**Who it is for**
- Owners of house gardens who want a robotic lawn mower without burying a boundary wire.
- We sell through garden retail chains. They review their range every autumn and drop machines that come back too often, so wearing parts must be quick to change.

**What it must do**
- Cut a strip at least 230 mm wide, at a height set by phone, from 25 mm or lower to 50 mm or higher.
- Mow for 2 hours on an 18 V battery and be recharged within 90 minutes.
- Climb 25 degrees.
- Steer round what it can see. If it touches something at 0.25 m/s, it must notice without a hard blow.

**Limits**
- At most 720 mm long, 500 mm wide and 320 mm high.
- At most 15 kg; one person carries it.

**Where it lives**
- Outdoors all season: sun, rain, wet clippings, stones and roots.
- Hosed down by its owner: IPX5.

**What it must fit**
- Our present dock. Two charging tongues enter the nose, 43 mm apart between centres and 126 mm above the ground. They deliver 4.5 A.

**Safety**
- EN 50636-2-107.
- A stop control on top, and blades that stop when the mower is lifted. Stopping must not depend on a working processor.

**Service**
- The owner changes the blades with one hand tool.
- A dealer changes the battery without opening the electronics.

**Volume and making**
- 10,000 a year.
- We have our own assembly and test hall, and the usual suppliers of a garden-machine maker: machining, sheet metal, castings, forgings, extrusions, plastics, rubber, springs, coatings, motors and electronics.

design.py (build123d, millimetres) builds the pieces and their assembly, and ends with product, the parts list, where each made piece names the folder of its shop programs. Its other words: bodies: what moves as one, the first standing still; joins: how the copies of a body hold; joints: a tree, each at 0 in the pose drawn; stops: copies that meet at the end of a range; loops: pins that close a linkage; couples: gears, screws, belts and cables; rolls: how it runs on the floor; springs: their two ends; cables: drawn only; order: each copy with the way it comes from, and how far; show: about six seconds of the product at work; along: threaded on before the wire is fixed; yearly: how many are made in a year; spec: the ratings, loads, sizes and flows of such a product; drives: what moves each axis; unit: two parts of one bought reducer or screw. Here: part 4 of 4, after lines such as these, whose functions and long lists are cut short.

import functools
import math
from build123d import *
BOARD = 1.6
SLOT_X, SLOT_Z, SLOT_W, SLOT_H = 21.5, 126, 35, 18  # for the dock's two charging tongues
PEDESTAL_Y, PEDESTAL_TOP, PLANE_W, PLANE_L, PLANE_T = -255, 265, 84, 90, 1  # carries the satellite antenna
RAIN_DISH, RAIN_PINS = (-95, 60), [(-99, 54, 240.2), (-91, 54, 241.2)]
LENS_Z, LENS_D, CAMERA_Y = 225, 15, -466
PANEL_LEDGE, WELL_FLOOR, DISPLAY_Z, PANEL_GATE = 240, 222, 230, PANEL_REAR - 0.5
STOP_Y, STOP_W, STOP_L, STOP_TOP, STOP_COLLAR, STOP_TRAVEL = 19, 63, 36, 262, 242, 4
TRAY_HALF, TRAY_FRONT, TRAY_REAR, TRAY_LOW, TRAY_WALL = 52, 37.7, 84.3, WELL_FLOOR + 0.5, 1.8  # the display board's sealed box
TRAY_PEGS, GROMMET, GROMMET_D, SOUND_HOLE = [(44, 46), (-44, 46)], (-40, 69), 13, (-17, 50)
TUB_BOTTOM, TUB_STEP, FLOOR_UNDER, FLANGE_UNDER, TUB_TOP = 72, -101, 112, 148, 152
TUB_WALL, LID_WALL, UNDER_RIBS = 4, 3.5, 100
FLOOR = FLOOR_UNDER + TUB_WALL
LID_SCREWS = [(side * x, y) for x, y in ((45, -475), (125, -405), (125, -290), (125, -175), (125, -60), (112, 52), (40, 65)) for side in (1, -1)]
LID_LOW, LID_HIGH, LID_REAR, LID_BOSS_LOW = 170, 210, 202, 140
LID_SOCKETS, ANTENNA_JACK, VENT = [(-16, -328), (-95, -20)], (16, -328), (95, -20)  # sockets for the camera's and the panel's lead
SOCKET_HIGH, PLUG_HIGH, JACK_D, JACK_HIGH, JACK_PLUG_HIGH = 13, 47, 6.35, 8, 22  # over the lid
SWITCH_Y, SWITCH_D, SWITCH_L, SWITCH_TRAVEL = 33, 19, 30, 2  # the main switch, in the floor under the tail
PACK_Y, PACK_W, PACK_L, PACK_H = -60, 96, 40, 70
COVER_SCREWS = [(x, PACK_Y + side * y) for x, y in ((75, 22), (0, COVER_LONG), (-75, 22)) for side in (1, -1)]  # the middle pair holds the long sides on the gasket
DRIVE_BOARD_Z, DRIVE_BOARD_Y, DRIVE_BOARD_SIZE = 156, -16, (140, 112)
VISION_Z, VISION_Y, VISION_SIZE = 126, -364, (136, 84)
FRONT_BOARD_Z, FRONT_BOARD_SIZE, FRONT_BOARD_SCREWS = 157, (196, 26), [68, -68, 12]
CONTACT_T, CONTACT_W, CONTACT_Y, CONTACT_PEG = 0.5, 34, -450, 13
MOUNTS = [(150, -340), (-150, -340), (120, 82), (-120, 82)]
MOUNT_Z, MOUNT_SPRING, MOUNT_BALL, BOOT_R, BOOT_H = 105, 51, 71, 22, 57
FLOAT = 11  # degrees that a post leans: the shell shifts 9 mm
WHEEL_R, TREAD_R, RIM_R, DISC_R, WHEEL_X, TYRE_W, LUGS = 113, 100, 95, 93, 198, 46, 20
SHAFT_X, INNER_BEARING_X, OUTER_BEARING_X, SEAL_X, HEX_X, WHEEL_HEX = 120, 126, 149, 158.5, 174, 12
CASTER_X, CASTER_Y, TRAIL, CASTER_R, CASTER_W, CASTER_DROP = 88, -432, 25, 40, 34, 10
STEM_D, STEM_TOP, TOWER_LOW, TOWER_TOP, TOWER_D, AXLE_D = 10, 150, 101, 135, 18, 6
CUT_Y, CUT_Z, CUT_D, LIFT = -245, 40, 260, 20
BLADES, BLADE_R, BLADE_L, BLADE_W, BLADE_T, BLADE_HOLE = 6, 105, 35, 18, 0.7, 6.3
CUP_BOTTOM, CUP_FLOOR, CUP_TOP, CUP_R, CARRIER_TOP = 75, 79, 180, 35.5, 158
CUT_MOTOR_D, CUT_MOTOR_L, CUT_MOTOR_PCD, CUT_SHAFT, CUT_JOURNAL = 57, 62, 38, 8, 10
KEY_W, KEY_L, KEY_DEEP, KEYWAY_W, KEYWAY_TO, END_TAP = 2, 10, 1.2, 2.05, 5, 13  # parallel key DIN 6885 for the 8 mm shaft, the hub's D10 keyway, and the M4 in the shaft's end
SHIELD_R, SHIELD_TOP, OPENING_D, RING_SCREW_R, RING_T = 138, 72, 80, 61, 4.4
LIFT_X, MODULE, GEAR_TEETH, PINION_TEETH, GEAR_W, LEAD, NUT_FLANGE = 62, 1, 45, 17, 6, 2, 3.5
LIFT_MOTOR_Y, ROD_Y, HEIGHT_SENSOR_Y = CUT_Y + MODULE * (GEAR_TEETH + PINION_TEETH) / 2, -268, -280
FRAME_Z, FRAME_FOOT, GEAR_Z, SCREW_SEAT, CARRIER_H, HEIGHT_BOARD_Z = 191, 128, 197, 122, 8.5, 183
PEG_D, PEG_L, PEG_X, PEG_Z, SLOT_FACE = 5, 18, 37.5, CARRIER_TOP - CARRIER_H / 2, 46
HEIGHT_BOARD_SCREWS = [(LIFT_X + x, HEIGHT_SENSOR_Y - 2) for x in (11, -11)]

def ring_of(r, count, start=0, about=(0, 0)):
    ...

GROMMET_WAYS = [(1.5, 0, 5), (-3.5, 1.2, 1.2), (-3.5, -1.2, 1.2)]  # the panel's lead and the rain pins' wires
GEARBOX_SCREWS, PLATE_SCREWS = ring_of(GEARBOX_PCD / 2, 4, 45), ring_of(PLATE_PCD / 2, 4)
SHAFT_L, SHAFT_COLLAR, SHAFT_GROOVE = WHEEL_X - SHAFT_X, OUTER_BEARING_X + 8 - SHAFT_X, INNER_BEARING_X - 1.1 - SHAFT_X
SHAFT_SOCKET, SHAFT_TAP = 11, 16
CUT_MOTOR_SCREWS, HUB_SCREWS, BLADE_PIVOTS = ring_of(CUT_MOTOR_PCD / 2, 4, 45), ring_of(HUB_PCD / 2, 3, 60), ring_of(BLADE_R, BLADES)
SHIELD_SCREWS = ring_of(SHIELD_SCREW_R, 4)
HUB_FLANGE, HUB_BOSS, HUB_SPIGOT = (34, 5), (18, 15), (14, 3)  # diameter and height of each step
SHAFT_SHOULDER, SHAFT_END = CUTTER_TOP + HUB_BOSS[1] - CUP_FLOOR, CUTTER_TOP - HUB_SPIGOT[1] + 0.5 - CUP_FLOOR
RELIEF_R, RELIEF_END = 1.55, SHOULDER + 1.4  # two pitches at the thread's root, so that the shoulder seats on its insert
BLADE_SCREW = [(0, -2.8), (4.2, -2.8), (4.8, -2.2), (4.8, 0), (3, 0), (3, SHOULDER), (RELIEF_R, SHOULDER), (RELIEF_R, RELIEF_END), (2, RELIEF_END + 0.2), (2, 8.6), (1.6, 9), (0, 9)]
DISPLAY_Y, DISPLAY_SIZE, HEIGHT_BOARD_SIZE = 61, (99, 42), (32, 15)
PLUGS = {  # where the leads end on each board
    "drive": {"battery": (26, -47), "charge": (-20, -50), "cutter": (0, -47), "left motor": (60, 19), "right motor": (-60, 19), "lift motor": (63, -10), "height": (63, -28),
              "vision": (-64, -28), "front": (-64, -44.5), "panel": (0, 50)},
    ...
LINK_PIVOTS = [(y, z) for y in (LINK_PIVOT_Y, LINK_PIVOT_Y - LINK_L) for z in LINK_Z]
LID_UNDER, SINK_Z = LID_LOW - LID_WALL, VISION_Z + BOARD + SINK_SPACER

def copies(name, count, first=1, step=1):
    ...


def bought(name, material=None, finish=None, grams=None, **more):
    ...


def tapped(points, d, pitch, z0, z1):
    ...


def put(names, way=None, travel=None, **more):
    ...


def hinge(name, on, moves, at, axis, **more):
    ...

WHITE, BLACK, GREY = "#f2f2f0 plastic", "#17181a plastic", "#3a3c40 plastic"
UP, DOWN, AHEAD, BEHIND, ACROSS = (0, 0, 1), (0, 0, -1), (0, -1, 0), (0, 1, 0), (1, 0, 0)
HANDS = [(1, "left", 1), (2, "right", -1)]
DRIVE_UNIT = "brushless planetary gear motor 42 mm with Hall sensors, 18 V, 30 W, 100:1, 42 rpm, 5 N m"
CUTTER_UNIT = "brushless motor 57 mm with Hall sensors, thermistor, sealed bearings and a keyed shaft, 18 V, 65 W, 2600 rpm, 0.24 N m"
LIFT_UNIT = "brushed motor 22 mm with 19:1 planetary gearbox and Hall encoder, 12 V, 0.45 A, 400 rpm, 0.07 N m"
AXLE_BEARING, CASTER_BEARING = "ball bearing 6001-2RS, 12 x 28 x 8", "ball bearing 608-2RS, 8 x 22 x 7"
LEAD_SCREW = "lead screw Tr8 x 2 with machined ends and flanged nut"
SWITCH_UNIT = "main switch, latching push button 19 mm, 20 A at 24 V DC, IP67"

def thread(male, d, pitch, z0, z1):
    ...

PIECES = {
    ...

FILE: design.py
    "Jack nut": bought("thin panel nut 1/4-36 for SMA, brass", "brass", "brass", 0.7, threads=thread(False, JACK_D, 0.7, 0, 2)),
    "Antenna plug": bought("sealed SMA plug, crimped onto the antenna's RG174", "brass", "brass", 3, threads=thread(False, JACK_D, 0.7, -4, 0)),
    "Main switch": bought(SWITCH_UNIT, "aluminium", BLACK, 16, threads=thread(True, SWITCH_D, 1, 0, -12)),
    "Main switch button": bought(SWITCH_UNIT, "aluminium", BLACK, 2),
    "Switch nut": bought("thin panel nut M19x1, hexagon 22, 3 thick, brass", "brass", "nickel", 3.5, threads=thread(False, SWITCH_D, 1, 0, 3)),
    "Switch O-ring": bought("ORING 19x1.5"),
    "Jack O-ring": bought("ORING 6.5x1"),
    "Housing O-ring": bought("ORING 57x2"),
    "Lid O-ring": bought("ORING 12x1"),
    "Cup O-ring": bought("ORING 48x2"),
    "Axle bearing": bought(AXLE_BEARING, "steel", "steel", 14),
    "Axle bearing ring": bought(AXLE_BEARING, "steel", "steel", 7),
    "Caster bearing": bought(CASTER_BEARING, "steel", "steel", 8),
    "Caster bearing ring": bought(CASTER_BEARING, "steel", "steel", 5),
    "Caster spacer": bought("top-hat spacer for a 608 bearing on a 6 mm axle, brim 12 x 1.8", "PA6", BLACK, 0.3),
    "Wheel washer": bought("large or penny washer ISO7093 M6, 18 x 1.6, zinc steel", "mild steel", "zinc steel", 2.8),
    "Shaft circlip": bought("shaft circlip DIN 471 12 x 1, groove 11.5 x 1.1", "spring steel", "blackened spring steel", 0.5, flexible=True),
    "Shaft seal": bought("rotary shaft seal 15 x 30 x 7, type AS, nbr", "rubber NBR", "black rubber", 6),
    "Caster bush": bought("flanged polymer plain bush 10 x 12 x 9, flange 18, dry-running", "acetal (POM)", GREY, 0.7),
    "Lift bush": bought("flanged composite bush 6 x 8 x 4, flange 12", "mild steel strip with sintered bronze and PTFE lining", "tin-plated steel", 1.1),
    "Ring terminal": bought("insulated ring lug M4 for 1.5 mm2 wire", "copper, tinned", "tin", 0.7),
    "Vent nut": bought("thin panel nut M12x1.5, hexagon 15, 2.8 thick, brass", "brass", "nickel", 2, threads=thread(False, 12, 1.5, 0, 2.8)),
    "Vent": bought("membrane vent plug M12 x 1.5, IP68", "PA6", BLACK, 2, threads=thread(True, 12, 1.5, 0, -8)),
    "Lid seal": bought("sealing cord ring 3 mm", "silicone", "#c9c4b8 rubber", 12),
    "Battery": bought("lithium-ion pack 5S2P 18650, 18 V, 95 Wh, with protection board, thermistor and 15 A fuse", "ABS", "#1d4f91 plastic", 700),
    "Vision module": bought("vision processor module 32 x 32 with its own RAM, flash, clock and power chip, USB host and three UARTs, 5 V, 3 W", "epoxy", "steel", 7),
    "Camera": bought("sealed USB 2.0 colour camera with M12 lens and moulded-in lead, IP67, 5 V, 0.5 W", "glass", "#0c0c0e plastic", 22),
    "Antenna": bought("dual-band active GNSS patch antenna 50 x 50, 3.3 V, with adhesive pad", "ceramic", "#c8b89a plastic", 75),
    "Drive motor": bought(DRIVE_UNIT, "steel", "steel", 760, threads=tapped(GEARBOX_SCREWS, 4, 0.7, 0, -8)),
    "Drive output": bought(DRIVE_UNIT, "steel", "steel", 14),
    "Cutter motor": bought(CUTTER_UNIT, "steel", "blackened steel", 560, threads=tapped(CUT_MOTOR_SCREWS, 4, 0.7, 0, 8)),
    "Cutter rotor": bought(CUTTER_UNIT, "steel", "steel", 180, threads=thread(False, 4, 0.7, SHAFT_END, SHAFT_END + END_TAP)),
    "Lift motor": bought(LIFT_UNIT, "steel", "steel", 75, threads=tapped(ring_of(8.5, 4, 45), 2.5, 0.45, 0, -4)),
    "Lift motor shaft": bought(LIFT_UNIT, "steel", "steel", 2),
    "Lift screw": bought(LEAD_SCREW, "stainless steel", "stainless steel", 26),
    "Lift nut": bought(LEAD_SCREW, "brass", "brass", 11),
}
PIECES["Cutter hub"]["threads"] = tapped(HUB_SCREWS, 4, 0.7, 0, HUB_FLANGE[1])
PIECES["Motor mounting"]["threads"] = tapped(SHIELD_SCREWS, 4, 0.7, SHIELD_TOP - TUB_WALL, CUP_BOTTOM)
PIECES["Wheel shaft"]["threads"] = tapped([(0, 0)], 6, 1, SHAFT_L, SHAFT_L - SHAFT_TAP)
PIECES["Blade screw"]["threads"] = [{"male": True, "d": 4, "pitch": 0.7, "from": [0, 0, BLADE_SCREW[-1][1]], "to": [0, 0, RELIEF_END]}]

BODIES = {
    "chassis": ["Tub-1"],
    "shell": ["Shell-1", "Bumper-1", "Spine-1", "Camera bezel-1", "Camera-1", "Ground plane-1", "Antenna-1", "Bump magnet-1", "Display board-1", "Keypad-1", "Panel face-1", "Display window-1",
              *copies("Spine screw", 6), *copies("Bezel screw", 2), *copies("Camera screw", 2), *copies("Ground plane screw", 2), *copies("Rain pin", 2), *copies("Panel screw", 4), *copies("Mount socket", 4), "Stop spring-1",
              "Panel tray-1", "Panel grommet-1", "Sound vent-1", *copies("Socket ring", 4)],
    "stop button": ["Stop button-1", "Stop washer-1", "Stop screw-1", *copies("Stop magnet", 2)],
    "main switch": ["Main switch button-1"],
    **{f"post {k}": [f"Mount post-{k}"] for k in range(1, 5)},
    "carrier": ["Nut carrier-1", "Lift nut-1", "Lift peg-1", "Height magnet-1", *copies("Nut screw", 2)],
    "lift screw": ["Lift screw-1", "Lift gear-1", "Gear clip-1"],
    "lift pinion": ["Lift motor shaft-1", "Lift pinion-1"],
    "lower link": ["Link-1"],
    "upper link": ["Link-2"],
    "deck": ["Cutter cup-1", "Bellows-1", "Cup O-ring-1", "Cutter motor-1", "Shield-1", *copies("Cutter motor screw", 4), *copies("Guard", 2), *copies("Guard screw", 4), *copies("Link pin", 2, 3), *copies("Link clip", 2, 3),
             "Motor mounting-1", "Cooling plate-1", "Cuff tie-1", *copies("Shield screw", 4)],
    "cutter": ["Cutter rotor-1", "Cutter hub-1", "Hub key-1", "Hub washer-1", "Hub screw-1", "Cutter disc-1", "Centre plate-1", *copies("Cutter disc screw", 3), *copies("Blade insert", BLADES), *copies("Blade screw", BLADES)],
    **{f"blade {k}": [f"Blade-{k}"] for k in range(1, BLADES + 1)},
}
JOINS = [
    ["Bumper-1", "Shell-1", "clamp"],  # its soft jaws grip the rim
    ["Antenna-1", "Ground plane-1", "glue"], ["Bump magnet-1", "Shell-1", "glue"], *[[magnet, "Stop button-1", "glue"] for magnet in copies("Stop magnet", 2)], ["Display window-1", "Panel face-1", "glue"],
    ["Vision module-1", "Vision board-1", "solder"], ["Thermal pad-1", "Heat sink-1", "glue"], ["Height magnet-1", "Nut carrier-1", "glue"], ["Guide rod-1", "Tub-1", "press"], ["Lift peg-1", "Nut carrier-1", "glue"],
    ["Lift bush-1", "Tub-1", "press"], ["Lift bush-2", "Lift frame-1", "press"], ["Lift gear-1", "Lift screw-1", "press"], ["Lift pinion-1", "Lift motor shaft-1", "glue"], ["Battery pad-1", "Battery-1", "glue"],
    ["Panel tray-1", "Panel face-1", "weld"], ["Panel grommet-1", "Panel tray-1", "press"], ["Sound vent-1", "Panel tray-1", "glue"],
    ["Hub key-1", "Cutter rotor-1", "press"], ["Bellows-1", "Cutter cup-1", "press"], ["Cuff tie-1", "Bellows-1", "tie"],
    *[[pin, "Shell-1", "press"] for pin in copies("Rain pin", 2) + copies("Mount socket", 4) + copies("Socket ring", 4)],
    *[[sleeve, "Tub-1", "press"] for sleeve in copies("Caster bush", 4) + copies("Caster cap", 2)],
    *[[insert, "Cutter disc-1", "press"] for insert in copies("Blade insert", BLADES)],  # melted in with their knurls
    # Thread locker on the screws that turn or shake
    *[[screw, "Cutter hub-1", "glue"] for screw in copies("Cutter disc screw", 3)], ["Hub screw-1", "Cutter rotor-1", "glue"],
    *[[screw, "Motor mounting-1", "glue"] for screw in copies("Shield screw", 4)],
    *[[screw, "Cutter motor-1", "glue"] for screw in copies("Cutter motor screw", 4)],
    *[[screw, "Lift motor-1", "glue"] for screw in copies("Lift motor screw", 4)],
    *[[f"Blade screw-{k}", f"Blade insert-{k}", "glue"] for k in range(1, BLADES + 1)],
    *[[f"Wheel screw-{k}", f"Wheel shaft-{k}", "glue"] for k in (1, 2)],
    *[[screw, f"Drive motor-{k}", "glue"] for k in (1, 2) for screw in copies("Gearbox screw", 4, 4 * k - 3)],
]
JOINTS = [
    {"name": "cutting height", "type": "slide", "on": "chassis", "moves": "carrier", "at": [LIFT_X, ROD_Y, CARRIER_TOP - 4], "axis": list(UP), "range": [-LIFT, LIFT]},
    hinge("lift screw", "chassis", "lift screw", (LIFT_X, CUT_Y, SCREW_SEAT), UP),
    hinge("lift motor", "chassis", "lift pinion", (LIFT_X, LIFT_MOTOR_Y, FRAME_Z), UP),
    hinge("lower link", "chassis", "lower link", (0, *LINK_PIVOTS[0]), ACROSS),
    hinge("upper link", "chassis", "upper link", (0, *LINK_PIVOTS[1]), ACROSS),
    hinge("deck", "lower link", "deck", (0, *LINK_PIVOTS[2]), ACROSS),
    hinge("cutter", "deck", "cutter", (0, CUT_Y, CUP_FLOOR), UP),
    *[hinge(f"blade {k + 1}", "cutter", f"blade {k + 1}", (x, CUT_Y + y, CUT_Z), UP) for k, (x, y) in enumerate(BLADE_PIVOTS)],
    # The springs lean every way, and the shell floats sideways as well
    *[hinge(f"bump {k + 1}", "chassis", f"post {k + 1}", (x, y, MOUNT_Z + MOUNT_SPRING / 2), ACROSS, range=[-FLOAT, FLOAT], flexes=f"Mount spring-{k + 1}") for k, (x, y) in enumerate(MOUNTS)],
    # The four sockets are alike: this one and three loops
    {"name": "shell seat", "type": "ball", "on": "post 1", "moves": "shell", "at": [*MOUNTS[0], MOUNT_Z + MOUNT_BALL], "axis": list(UP), "range": [-FLOAT, FLOAT]},
    {"name": "stop", "type": "slide", "on": "shell", "moves": "stop button", "at": [0, STOP_Y, PANEL_LEDGE], "axis": list(UP), "range": [-STOP_TRAVEL, 0]},
    {"name": "main switch", "type": "slide", "on": "chassis", "moves": "main switch", "at": [0, SWITCH_Y, TUB_BOTTOM], "axis": list(DOWN), "range": [-SWITCH_TRAVEL, 0], "holds_by": ["Main switch button-1", "Main switch-1"]},
]
STOPS = [
    {"joint": "cutting height", "at": -LIFT, "between": ["Nut carrier-1", "Tub-1"]},
    {"joint": "cutting height", "at": LIFT, "between": ["Nut carrier-1", "Lift frame-1"]},
    {"joint": "stop", "at": 0, "between": ["Stop washer-1", "Shell-1"]},
    {"joint": "stop", "at": -STOP_TRAVEL, "between": ["Stop button-1", "Shell-1"]},
]
SPRINGS = [  # bellows and boots are seals that stretch, not springs
    {"copy": "Stop spring-1", "from": ["shell", [0, STOP_Y, WELL_FLOOR]], "to": ["stop button", [0, STOP_Y, STOP_TOP - 2]]},
    {"copy": "Bellows-1", "from": ["chassis", [0, CUT_Y, FLOOR_UNDER]], "to": ["deck", [0, CUT_Y, CUP_BOTTOM]]},
]
for k, ((x, y), seat) in enumerate(zip(MOUNTS, ("Left apron-1", "Right apron-1", "Handle-1", "Handle-1")), 1):
    # The springs are screwed onto their spigots, and the boots stretched over their rings
    JOINS += [[f"Mount spring-{k}", seat, "press"], [f"Mount spring-{k}", f"Mount post-{k}", "press"], [f"Mount boot-{k}", seat, "press"]]
    SPRINGS += [{"copy": f"{name}-{k}", "from": ["chassis", [x, y, MOUNT_Z]], "to": [f"post {k}", [x, y, MOUNT_Z + high]]} for name, high in (("Mount spring", MOUNT_SPRING), ("Mount boot", BOOT_H - 2.2))]

ORDER = [put("Tub-1"), put(copies("Caster bush", 2), UP, 60), put(copies("Caster bush", 2, 3), DOWN, 60), put(["Lift bush-1", "Guide rod-1"], UP, 60),
         put(["Left apron-1", "Right apron-1"], DOWN, 50), put(copies("Apron screw", 6), DOWN, 50),
         {"group": "main switch", "steps": [put(["Main switch-1", "Main switch button-1"]), put("Switch O-ring-1", UP, 35)]},
         put("@main switch", DOWN, 35), put("Switch nut-1", UP, 80)]
for k, hand, side in HANDS:
    out, back, x = (side, 0, 0), (-side, 0, 0), side * CASTER_X
    BODIES[f"{hand} wheel"] = [*[f"{name}-{k}" for name in ("Drive output", "Wheel shaft", "Shaft circlip", "Wheel rim", "Tyre", "Wheel disc", "Wheel washer", "Wheel screw", "Hub cap")],
                               *copies("Axle bearing ring", 2, k, 2), *copies("Wheel disc screw", 3, 3 * k - 2)]
    BODIES[f"{hand} fork"] = [*[f"{name}-{k}" for name in ("Caster fork", "Caster stem", "Stem clip", "Caster magnet", "Caster axle", "Axle clip")], *copies("Caster bearing ring", 2, k, 2), *copies("Caster spacer", 2, k, 2)]
    BODIES[f"{hand} caster"] = [f"Caster rim-{k}", f"Caster tyre-{k}", *copies("Caster bearing", 2, k, 2)]
    JOINS += [[f"Tyre-{k}", f"Wheel rim-{k}", "overmould"], [f"Caster tyre-{k}", f"Caster rim-{k}", "overmould"], [f"Hub cap-{k}", f"Wheel disc-{k}", "snap"], [f"Shaft seal-{k}", f"Axle housing-{k}", "press"],
              [f"Caster fork-{k}", f"Caster stem-{k}", "overmould"], [f"Caster magnet-{k}", f"Caster stem-{k}", "magnet"],
              *[[f"{name}-{j}", f"{seat}-{k}", "press"] for name, seat in (("Axle bearing", "Axle housing"), ("Axle bearing ring", "Wheel shaft"), ("Caster bearing", "Caster rim")) for j in (k, k + 2)],
              *[[f"Caster spacer-{j}", f"Caster bearing ring-{j}", "press"] for j in (k, k + 2)]]
    JOINTS += [hinge(f"{hand} wheel", "chassis", f"{hand} wheel", (side * OUTER_BEARING_X, 0, WHEEL_R), ACROSS),
               {"name": f"{hand} swivel", "type": "turn-slide", "on": "chassis", "moves": f"{hand} fork", "at": [x, CASTER_Y, TOWER_LOW], "axis": list(UP), "range": {"slide": [-CASTER_DROP, 0], "turn": [-180, 180]}, "lifted": True},
               hinge(f"{hand} caster", f"{hand} fork", f"{hand} caster", (x, CASTER_Y + TRAIL, CASTER_R), ACROSS)]
    STOPS += [{"joint": f"{hand} swivel.slide", "at": 0, "between": [f"Caster stem-{k}", f"Caster bush-{k + 2}"]}, {"joint": f"{hand} swivel.slide", "at": -CASTER_DROP, "between": [f"Stem clip-{k}", f"Caster bush-{k}"]}]
    ORDER += [  # fork and tyre are injected round stem and rim in their moulds
        {"group": f"{hand} gear motor", "steps": [put([f"Drive motor-{k}", f"Drive output-{k}"]), put(f"Motor plate-{k}", out, 25), put(copies("Gearbox screw", 4, 4 * k - 3), out, 25)]},
        # The outer bearing is pressed onto the shaft by its inner ring, and into the housing by its outer; the inner bearing follows under a flat punch on both rings, with the shaft's end on the anvil
        {"group": f"{hand} shaft", "steps": [put(f"Wheel shaft-{k}"), put([f"Axle bearing-{k + 2}", f"Axle bearing ring-{k + 2}"], back, 45)]},
        {"group": f"{hand} drive", "steps": [
            put(f"Axle housing-{k}"), put(f"@{hand} shaft", out, 60), put([f"Axle bearing-{k}", f"Axle bearing ring-{k}"], back, 30),
            put(f"Shaft circlip-{k}", back, 20), put(f"Shaft seal-{k}", out, 50), put(f"Housing O-ring-{k}", back, 25), put(f"@{hand} gear motor", back, 30), put(copies("Plate screw", 4, 4 * k - 3), back, 110)]},
        put(f"@{hand} drive", out, 130), put(copies("Housing screw", 4, 4 * k - 3), out, 40),
        {"group": f"{hand} caster wheel", "steps": [
            put(f"Caster rim-{k}"), put(f"Caster tyre-{k}", in_place="poured"), put([f"Caster bearing-{k}", f"Caster bearing ring-{k}"], ACROSS, 15), put([f"Caster bearing-{k + 2}", f"Caster bearing ring-{k + 2}"], (-1, 0, 0), 15),
            put(f"Caster spacer-{k}", ACROSS, 10), put(f"Caster spacer-{k + 2}", (-1, 0, 0), 10)]},
        {"group": f"{hand} caster", "steps": [
            put(f"Caster stem-{k}"), put(f"Caster fork-{k}", DOWN, 20), put(f"@{hand} caster wheel", BEHIND, 80), put(f"Caster axle-{k}", (-1, 0, 0), 55), put(f"Axle clip-{k}", UP, 15)]},
        put(f"@{hand} caster", DOWN, 60), put(f"Stem clip-{k}", (-1, 0, 0), 12), put(f"Caster magnet-{k}", UP, 20), put(f"Caster cap-{k}", UP, 40),
    ]
ORDER += [
    put("Motor clamp-1", UP, 30), put(copies("Clamp screw", 2), UP, 35),
    *[put(copies(name, 2), DOWN, 30) for name in ("Contact sleeve", "Contact O-ring", "Charging contact", "Bonded seal", "Contact screw")],
    *[put(copies(name, 2), UP, 50) for name in ("Ring terminal", "Contact washer", "Contact nut")],
    put("Link bracket-1", UP, 40), put(copies("Link bracket screw", 4), UP, 70),
    {"group": "carrier", "steps": [put("Nut carrier-1"), put(["Lift screw-1", "Lift nut-1"], DOWN, 70), put(copies("Nut screw", 2), DOWN, 40), put("Height magnet-1", UP, 10), put("Lift peg-1", (-1, 0, 0), 15)]},
    # The motor stands on its tail; seal, cup and mounting are laid over it and screwed down in sight
    {"group": "cutter unit", "steps": [put(["Cutter motor-1", "Cutter rotor-1"]), put("Cup O-ring-1", DOWN, 40), put("Cutter cup-1", DOWN, 140), put("Motor mounting-1", DOWN, 40), put(copies("Cutter motor screw", 4), DOWN, 30),
                                       put("Hub key-1", path=[[1.3, 0, 0], [0, 0, -25]]), put("Cutter hub-1", DOWN, 30), put("Hub washer-1", DOWN, 10), put("Hub screw-1", DOWN, 20)]},
    put("@carrier", UP, 130), put("@cutter unit", UP, 160),
    put("Link-1", path=[[0, -1, 0], [0, 0, 60]]), put("Link-2", UP, 30), put(copies("Link pin", 4), (-1, 0, 0), 60), put(copies("Link clip", 4), UP, 12),
    {"group": "lift", "steps": [put("Lift frame-1"), put("Lift bush-2", DOWN, 70), put(["Lift motor-1", "Lift motor shaft-1"], DOWN, 70), put(copies("Lift motor screw", 4), UP, 20), put("Lift pinion-1", UP, 15),
                                put("Height board-1", DOWN, 70), put(copies("Height board screw", 2), DOWN, 70)]},
    put("@lift", UP, 80), put(copies("Frame screw", 3), UP, 80), put("Lift gear-1", UP, 15), put("Gear clip-1", (-1, 0, 0), 10),
    put("Bellows-1", DOWN, 70), put("Cuff tie-1", in_place="tied"), put("Bellows ring-1", DOWN, 70), put(copies("Ring screw", 4), DOWN, 70),
    {"group": "shield", "steps": [put("Shield-1"), put(copies("Guard", 2), UP, 50), put(copies("Guard screw", 4), UP, 20)]},
    put("@shield", DOWN, 50), put("Cooling plate-1", DOWN, 50), put(copies("Shield screw", 4), DOWN, 50),
    {"group": "vision board", "steps": [put("Vision board-1"), put("Vision module-1", UP, 10)]},
    {"group": "heat sink", "steps": [put("Heat sink-1"), put("Thermal pad-1", DOWN, 10)]},
    put(["@vision board"], UP, 50), put(["Drive board-1", "Front board-1"], UP, 30), put(copies("Vision board screw", 4) + copies("Drive board screw", 4) + copies("Front board screw", 3), UP, 50),
    put(copies("Sink spacer", 2), UP, 40), put("@heat sink", UP, 40), put(copies("Sink screw", 2), UP, 40),
    {"group": "battery", "steps": [put("Battery-1"), put("Battery pad-1", UP, 10)]},
    put("@battery", DOWN, 90), put("Battery strap-1", DOWN, 20), put(copies("Strap screw", 2), DOWN, 20), put("Battery gasket-1", DOWN, 20), put("Battery cover-1", DOWN, 20), put(copies("Cover screw", len(COVER_SCREWS)), DOWN, 20),
    {"group": "lid", "steps": [put("Lid-1"), put([*copies("Lid O-ring", 2), "Jack O-ring-1"], DOWN, 25), put("Lid O-ring-3", UP, 20), put([*copies("Lid socket", 2), "Antenna jack-1"], DOWN, 35), put("Vent-1", UP, 20),
                               put([*copies("Socket nut", 2), "Jack nut-1"], UP, 25), put("Vent nut-1", DOWN, 25)]},
    # The lid's three pigtails are plugged into the boards while it is held 150 above the tub
    put("Lid seal-1", UP, 70), put("@lid", UP, 70), put(copies("Lid screw", len(LID_SCREWS)), UP, 70),
    put("Handle-1", DOWN, 20), put(copies("Handle screw", 4), DOWN, 80),
    put(copies("Mount spring", 4), UP, 70), put(copies("Mount post", 4), UP, 30), put(copies("Mount boot", 4), UP, 80),
]
for k, hand, side in HANDS:  # the tyre is injected round its rim
    ORDER += [{"group": f"{hand} wheel", "steps": [put(f"Wheel rim-{k}"), put(f"Tyre-{k}", in_place="poured"), put(f"Wheel disc-{k}", (side, 0, 0), 30), put(copies("Wheel disc screw", 3, 3 * k - 2), (-side, 0, 0), 45)]},
              *[put(name, (side, 0, 0), 45) for name in (f"@{hand} wheel", f"Wheel washer-{k}", f"Wheel screw-{k}", f"Hub cap-{k}")]]
ORDER += [
    {"group": "camera", "steps": [put("Camera bezel-1"), put("Camera-1", BEHIND, 30), put(copies("Camera screw", 2), BEHIND, 20)]},
    {"group": "spine", "steps": [put("Spine-1"), put("@camera", AHEAD, 60), put(copies("Bezel screw", 2), BEHIND, 20)]},
    {"group": "tray", "steps": [put("Panel tray-1"), put("Panel grommet-1", DOWN, 10), put("Sound vent-1", UP, 25), put("Display board-1", UP, 25), put("Keypad-1", UP, 25)]},
    {"group": "panel", "steps": [put("Panel face-1"), put("Display window-1", DOWN, 25), put("@tray", DOWN, 30)]},
    {"group": "button", "steps": [put("Stop button-1"), put(copies("Stop magnet", 2), DOWN, 20)]},
    {"group": "shell", "steps": [
        put("Shell-1"), put("Bumper-1", DOWN, 30), put([*copies("Mount socket", 4), "Bump magnet-1"], DOWN, 120), put(copies("Socket ring", 4), DOWN, 120), put([*copies("Rain pin", 2), "Ground plane-1"], UP, 40),
        put([*copies("Ground plane screw", 2), "Antenna-1"], UP, 40), put("@panel", UP, 40), put(copies("Panel screw", 4), DOWN, 210),
        put("Stop spring-1", UP, 40), put("@button", UP, 50), put("Stop washer-1", DOWN, 150), put("Stop screw-1", DOWN, 150),  # one arm holds the button down, the other drives its screw
        put("@spine", UP, 110), put(copies("Spine screw", 6), DOWN, 210)]},
    # The shell is held 250 above the lid, on the spare turns of its three leads, while their plugs are screwed on
    put([*copies("Lead plug", 2), "Antenna plug-1"], UP, 30), put("@shell", UP, 200),
    {"group": "disc", "steps": [put("Cutter disc-1"), put(copies("Blade insert", BLADES), DOWN, 25)]},
    put("@disc", DOWN, 40), put("Centre plate-1", DOWN, 30), put(copies("Cutter disc screw", 3), DOWN, 30), put(copies("Blade", BLADES), DOWN, 20), put(copies("Blade screw", BLADES), DOWN, 20),
]


def plug(board, name):
    """Where a lead meets its socket on a board."""
    x, y, z = {"drive": (0, DRIVE_BOARD_Y, DRIVE_BOARD_Z + BOARD), "vision": (0, VISION_Y, VISION_Z + BOARD), "display": (0, DISPLAY_Y, DISPLAY_Z),
               "front": (0, CASTER_Y + 4, FRONT_BOARD_Z + 3.6), "height": (LIFT_X, HEIGHT_BOARD_SCREWS[0][1] - 3, HEIGHT_BOARD_Z + 3.6)}[board]
    return (x + PLUGS[board][name][0], y + PLUGS[board][name][1], z)


def lead(d, colour, leaves, arrives, points, starts_on="chassis", count=0):
    """A lead through its points; the first count of them move with the body that it starts on."""
    legs = [(Vector(b) - Vector(a)).normalized() for a, b in zip(points, points[1:])]
    ways = [leaves, *[a if abs(a.Z) > 0.999 else b if abs(b.Z) > 0.999 else a + b for a, b in zip(legs, legs[1:])], arrives]
    return {"d": d, "finish": f"{colour} rubber",
            "through": [[starts_on if k < count else "chassis", [round(v, 1) for v in p], [round(v, 2) for v in Vector(way).normalized()]] for k, (p, way) in enumerate(zip(points, ways))]}


def over(socket, high, aside=(0, 0)):
    x, y = socket[0] + aside[0], socket[1] + aside[1]
    return [(x, y, socket[2] + high), (x, y, socket[2])]


def arch(x, y, name):
    """Up beside the drive board, and in a half circle down into one of its sockets."""
    top, foot = over(plug("drive", name), 11)
    r = math.dist((x, y), top[:2]) / 2
    return [((x + top[0] + (x - top[0]) * c) / 2, (y + top[1] + (y - top[1]) * c) / 2, top[2] + r * s) for c, s in ring_of(1, 8)[:4]] + [top, foot]


def spare(x, y, r, start, z0, z1, way=1, turns=2):
    """Turns of spare lead, by which shell or lid lifts clear to reach the plugs."""
    steps = round(6 * turns)
    return [(x + r * math.cos(a := math.radians(start + way * 60 * k)), y + r * math.sin(a), z0 + (z1 - z0) * k / steps) for k in range(steps + 1)]


def pack_loop(x):
    """The pack's wires hang in a loop ahead of the bay, so that the pack comes out before it is unplugged."""
    return [(x, PACK_Y - 12, TUB_BOTTOM + PACK_H + 6), (x, -81.5, 152.4), (x, -90, 148.7), (x, -93.5, 140), (x, -93.5, 118), (6 + x, -93, 103 + x), (21, -92, 97 + x), (36 - x, -91, 103 + x), (42 - x, -90, 118)]


def switch_tab(side):
    return (side * 4, SWITCH_Y, TUB_BOTTOM + SWITCH_L)

# Rails
#   18 V (21 V full), 17 A peak, 2.4 A mean: the pack, behind its protection board and 15 A fuse, through the 20 A main switch to a 23 A Mega-Fit plug; switched off and off the dock, nothing is live and nothing drains the pack
#   Charge, 21 V, 4.5 A: from the two contacts through a 7 A fuse, two blocking diodes, a shunt and a MOSFET, which the controller closes only with the pack between 0 and 45 C; it reads the dock's voltage and the current
#   5 V, 0.5 A: a TPS5430 on the drive board, for the motors' Hall sensors, the comparators and the 3.3 V regulator
#     It hangs on the dock's side of the charging MOSFET, whose body diode feeds it from the pack: the dock wakes the controller even when the pack has cut itself off
#   3.3 V, 0.3 A: an AMS1117 on the drive board, for the controller, the gyroscope, the lift's encoder and the front, height and display boards
#   5 V, 1.1 A: a TPS5430 on the vision board, fed with 18 V through a MOSFET switch and a 1 A fuse, for vision module and camera; an AMS1117 makes 3.3 V, 0.4 A of it for RTK receiver, antenna and radio
# Loads and inputs
#   Wheel motors, 2 A rated and 4 A peak: three MOSFET half bridges (35 A) with FAN3278 drivers each, which also brake them; eight-core leads on Micro-Fit plugs carry phases and Hall sensors
#   Cutter motor, 4.5 A rated and 8 A peak: the same bridge; a ten-core lead on a 9 A Mini-Fit plug carries phases, Hall sensors and thermistor
#     Each bridge has a shunt that reads both ways: the controller holds driving and pulsed braking to the peaks, and a comparator trips the latch at 6 A (wheels) or 12 A (cutter)
#   Lift motor, 0.45 A, limited to 1 A: a DRV8871 that pulses it to 12 V; its encoder shares the six-core lead, and counts down from the top switch on the height board
#   Stop button (two Hall switches), keys, digits, buzzer and rain pins (on push-on receptacles): the display board, by the panel lead, an M12 socket in the lid and its pigtail
#   Two lift switches and two bump sensors, which give the way of a blow and also miss a shell that is taken off: the front board, by the front lead
#   Camera (USB) and antenna: the vision board, by an M12 socket and an SMA jack in the lid and their pigtails
# Stops, without any processor
#   Each stop channel is low only while its switch is powered and sees its magnet. Either channel, a broken core or an overcurrent clears a latch that shuts all nine high sides and the lift; only the controller, after the PIN, sets it again
#   Both casters down for 0.2 s shut the cutter's high sides alone, and the wheels can still back off. One caster down is a hollow in the lawn: the controller stops the blades if it lasts, or if the gyroscope shows a tilt
CABLES = [
    lead(3.5, "black", (0, -0.65, 0.75), DOWN, [*pack_loop(2), *arch(40, -89, "battery")]),
    lead(3, "red", (0, -0.65, 0.75), DOWN, [*pack_loop(-2), (50, -90, 134), (62, -76, 142), (60, -44, 143), (36, -26, 143), (4, -16, 143), (-4, 4, 143), (-4, 25, 140), *over(switch_tab(-1), 22)]),
    lead(3, "red", UP, DOWN, [*over(switch_tab(1), 24)[::-1], (4, 24, 144), (12, 2, 148), (44, -18, 149), (66, -42, 149), (64, -74, 151), (51, -82, 163), (45, -76, 183), (37, -68, 187), *over(plug("drive", "battery"), 18, (5.7, 0))]),
    lead(2.4, "black", BEHIND, DOWN, [(SLOT_X, CONTACT_Y + 18, FLOOR + 2.5), (12, -407, 120), (-14, -390, 120), (-38, -358, 120), (-46, -326, 121), (-66, -300, 127), (-80, -270, 130), (-82, -160, 130), (-58, -112, 150), (-34, -88, 178), (-21, -74, 182),
                                    *over(plug("drive", "charge"), 12, (2, 0))]),
    lead(2.4, "red", BEHIND, DOWN, [(-SLOT_X, CONTACT_Y + 18, FLOOR + 2.5), (-26, -405, 120), (-42, -360, 120), (-50, -327, 121), (-69, -302, 127), (-83, -271, 130), (-85, -160, 130), (-61, -110, 150), (-38, -87, 178), (-25, -74, 182),
                                      *over(plug("drive", "charge"), 12, (-2, 0))]),
    lead(5, "black", UP, DOWN, [(-20, CUT_Y, CUP_FLOOR + CUT_MOTOR_L + 6), (-38, CUT_Y, 166), (-68, -236, 172), (-80, -205, 174), (-62, -165, 182), (-44, -125, 191), (-16, -96, 194), (-3, -74, 188),
                                *over(plug("drive", "cutter"), 11)], "deck", 2),
    lead(4.5, "black", (0, -0.7, 0.7), DOWN, [(20.5, -17, 130), (35, -29, 143), (57, -12, 146), (72, 17, 149), *arch(74.5, 30, "left motor")]),
    lead(4.5, "black", (0, 0.7, 0.7), DOWN, [(-20.5, 17, 130), (-35, 29, 143), (-56, 16, 146), (-72, -11, 149), *arch(-74.5, -24, "right motor")]),
    lead(4, "grey", BEHIND, DOWN, [(LIFT_X, LIFT_MOTOR_Y + 14, FRAME_Z - 55.5), (68, -182, 135), (76, -150, 133), (80, -90, 140), (77, -60, 148), *arch(74.5, -46, "lift motor")]),
    lead(4, "grey", AHEAD, DOWN, [plug("height", "link"), (74, -301, 183), (92, -294, 168), (103, -265, 146), (104, -210, 140), (100, -150, 140), (70, -95, 150), *arch(60, -78, "height")]),
    lead(4, "grey", UP, DOWN, [*over(plug("vision", "link"), 10)[::-1], (-56, -328, 152), (-80, -300, 148), (-93, -250, 139), (-93, -150, 139), (-84, -100, 148), (-77, -77, 154), *arch(-75.5, -67, "vision")]),
    lead(4, "grey", BEHIND, DOWN, [plug("front", "link"), (-46, -402, 154), (-85, -360, 144), (-102, -300, 136), (-103, -225, 134), (-100, -150, 132), (-78, -108, 138), (-60, -92, 150), *arch(-54, -85, "front")]),
    # From the shell to the plugs on the lid
    lead(4, "black", BEHIND, DOWN, [(0, CAMERA_Y + 18, LENS_Z), (4, -432, 226), (18, -408, 227), *spare(0, -385, 24, 0, 229, 245), (15, -361, 248), (-4, -347, 248), (-15, -333, 239), *over((*LID_SOCKETS[0], LID_LOW + PLUG_HIGH), 6)], "shell", 17),
    lead(3, "black", AHEAD, DOWN, [(16, PEDESTAL_Y - 25, PEDESTAL_TOP + PLANE_T + 2.5), (18, -302, 269), *spare(0, -335, 28, 0, 268, 258, -1), (27, -349, 249), (21, -343, 232), (17, -333, 217),
                                   *over((*ANTENNA_JACK, LID_LOW + JACK_PLUG_HIGH), 10)], "shell", 16),
    lead(5, "black", DOWN, DOWN, [(GROMMET[0] + GROMMET_WAYS[0][0], GROMMET[1], TRAY_LOW + 3), (GROMMET[0] + GROMMET_WAYS[0][0], GROMMET[1], TRAY_LOW - 3), (-37, 64, 209), (-34, 50, 207), (-32, 10, 209), (-37, -30, 211),
                                  *spare(-68, -62, 27, 0, 212, 231, -1, 2.5), (-95, -35, 232), (-95, -24.4, 227.6), (*LID_SOCKETS[1], LID_LOW + PLUG_HIGH)], "shell", 20),
    # The lid's pigtails
    lead(3, "black", DOWN, DOWN, [(*LID_SOCKETS[0], LID_UNDER - 7), (-19, -326, 151), (-29, -318, 147), *spare(-24, -303, 13, 180, 146, 154, -1), (-36, -313, 154), (-28, -324, 147), *over(plug("vision", "camera"), 8)]),
    lead(1.13, "black", DOWN, BEHIND, [(*ANTENNA_JACK, LID_UNDER - 7), (15, -326, 153), (11, -318, 150), *spare(24, -305, 14, 180, 149, 141, -1), (16, -320, 140), (34, -331, 139), (38, -348, 136), (41, -352, 131),
                                       (PLUGS["vision"]["antenna"][0], VISION_Y + PLUGS["vision"]["antenna"][1], VISION_Z + BOARD + 1.8)]),
    lead(4, "black", DOWN, DOWN, [(*LID_SOCKETS[1], LID_UNDER - 7), (-94, -10, 145), (-86, 19, 146), (-74.5, 28, 163), (-58, 31, 184), *spare(-28, 6, 22, 90, 186, 194, -1, 1), (-12, 32, 190), *over(plug("drive", "panel"), 14)]),
    # In the panel's box, and from the rain pins
    lead(1, "grey", UP, AHEAD, [(GROMMET[0] + GROMMET_WAYS[0][0], GROMMET[1], TRAY_LOW + 3), (-38, GROMMET[1] - 3, DISPLAY_Z - 1.6), (PLUGS["display"]["link"][0], DISPLAY_Y + PLUGS["display"]["link"][1] + 3, DISPLAY_Z - 2)], "shell", 3),
    *[lead(1.2, "blue", DOWN, ACROSS, [(x, y, z - 11), (x + 6, y + 1, 214 - 2 * k), (-62, 66 + 4 * k, 210), (-48, GROMMET[1] + dy, 211), (GROMMET[0] + dx, GROMMET[1] + dy, TRAY_LOW - 5), (GROMMET[0] + dx, GROMMET[1] + dy, TRAY_LOW + 2.5),
                                       (-39, GROMMET[1] + dy, DISPLAY_Z - 1), (PLUGS["display"]["rain"][0] - 3, DISPLAY_Y + PLUGS["display"]["rain"][1] + dy / 2, DISPLAY_Z - 2)], "shell", 8)
      for k, ((x, y, z), (dx, dy, d)) in enumerate(zip(RAIN_PINS, GROMMET_WAYS[1:]))],
]

product = {
    "name": "Robotic lawn mower",
    "yearly": 10000,
    "pieces": PIECES,
    "bodies": BODIES,
    "joins": JOINS,
    "joints": JOINTS,
    "stops": STOPS,
    "springs": SPRINGS,
    "loops": [{"between": ["upper link", "deck"], "at": [0, *LINK_PIVOTS[3]], "axis": list(ACROSS)},
              # The slot is open below: the deck lies on the peg by its weight, and is free to ride up
              {"between": ["deck", "carrier"], "type": "slot", "at": [SLOT_FACE - 4, CUT_Y, PEG_Z], "axis": list(ACROSS), "along": list(BEHIND)},
              *[{"between": ["shell", f"post {k}"], "type": "ball", "at": [*MOUNTS[k - 1], MOUNT_Z + MOUNT_BALL], "axis": list(ACROSS)} for k in (2, 3, 4)]],
    "couples": [{"follows": "lift screw", "drive": "cutting height", "ratio": -360 / LEAD, "between": ["Lift screw-1", "Lift nut-1"], "unit": True},
                {"follows": "lift motor", "drive": "lift screw", "ratio": -GEAR_TEETH / PINION_TEETH, "between": ["Lift pinion-1", "Lift gear-1"]}],
    "rolls": {"along": list(AHEAD), "wheels": [[f"{hand} {joint}", f"{tyre}-{k}"] for joint, tyre in (("wheel", "Tyre"), ("caster", "Caster tyre")) for k, hand, side in HANDS]},
    "drives": [*[{"joint": f"{hand} wheel", "by": [f"Drive motor-{k}", f"Drive output-{k}"], "rated": 5, "peak": 10, "speed": 252} for k, hand, side in HANDS],
               {"joint": "cutter", "by": ["Cutter motor-1", "Cutter rotor-1"], "rated": 0.24, "peak": 0.42, "speed": 15600},
               {"joint": "cutting height", "by": ["Lift motor-1", "Lift motor shaft-1"], "rated": 120, "peak": 240, "speed": 5}],
    "cables": CABLES,
    "order": ORDER,
    "show": [{"move": {"cutting height": -LIFT}, "seconds": 1}, {"move": {"cutter": 1440, "roll": 500}, "seconds": 3, "steady": True}, {"move": {"bump 1": 1 - FLOAT}, "seconds": 0.3},
             {"move": {"bump 1": 0, "cutting height": LIFT}, "seconds": 1.3}, {"move": {"stop": -STOP_TRAVEL}, "seconds": 0.4}],
    "spec": {"size": [646, 450, 284], "grams": 13500, "volts": 18, "ip": 5, "run_hours": 2},
}
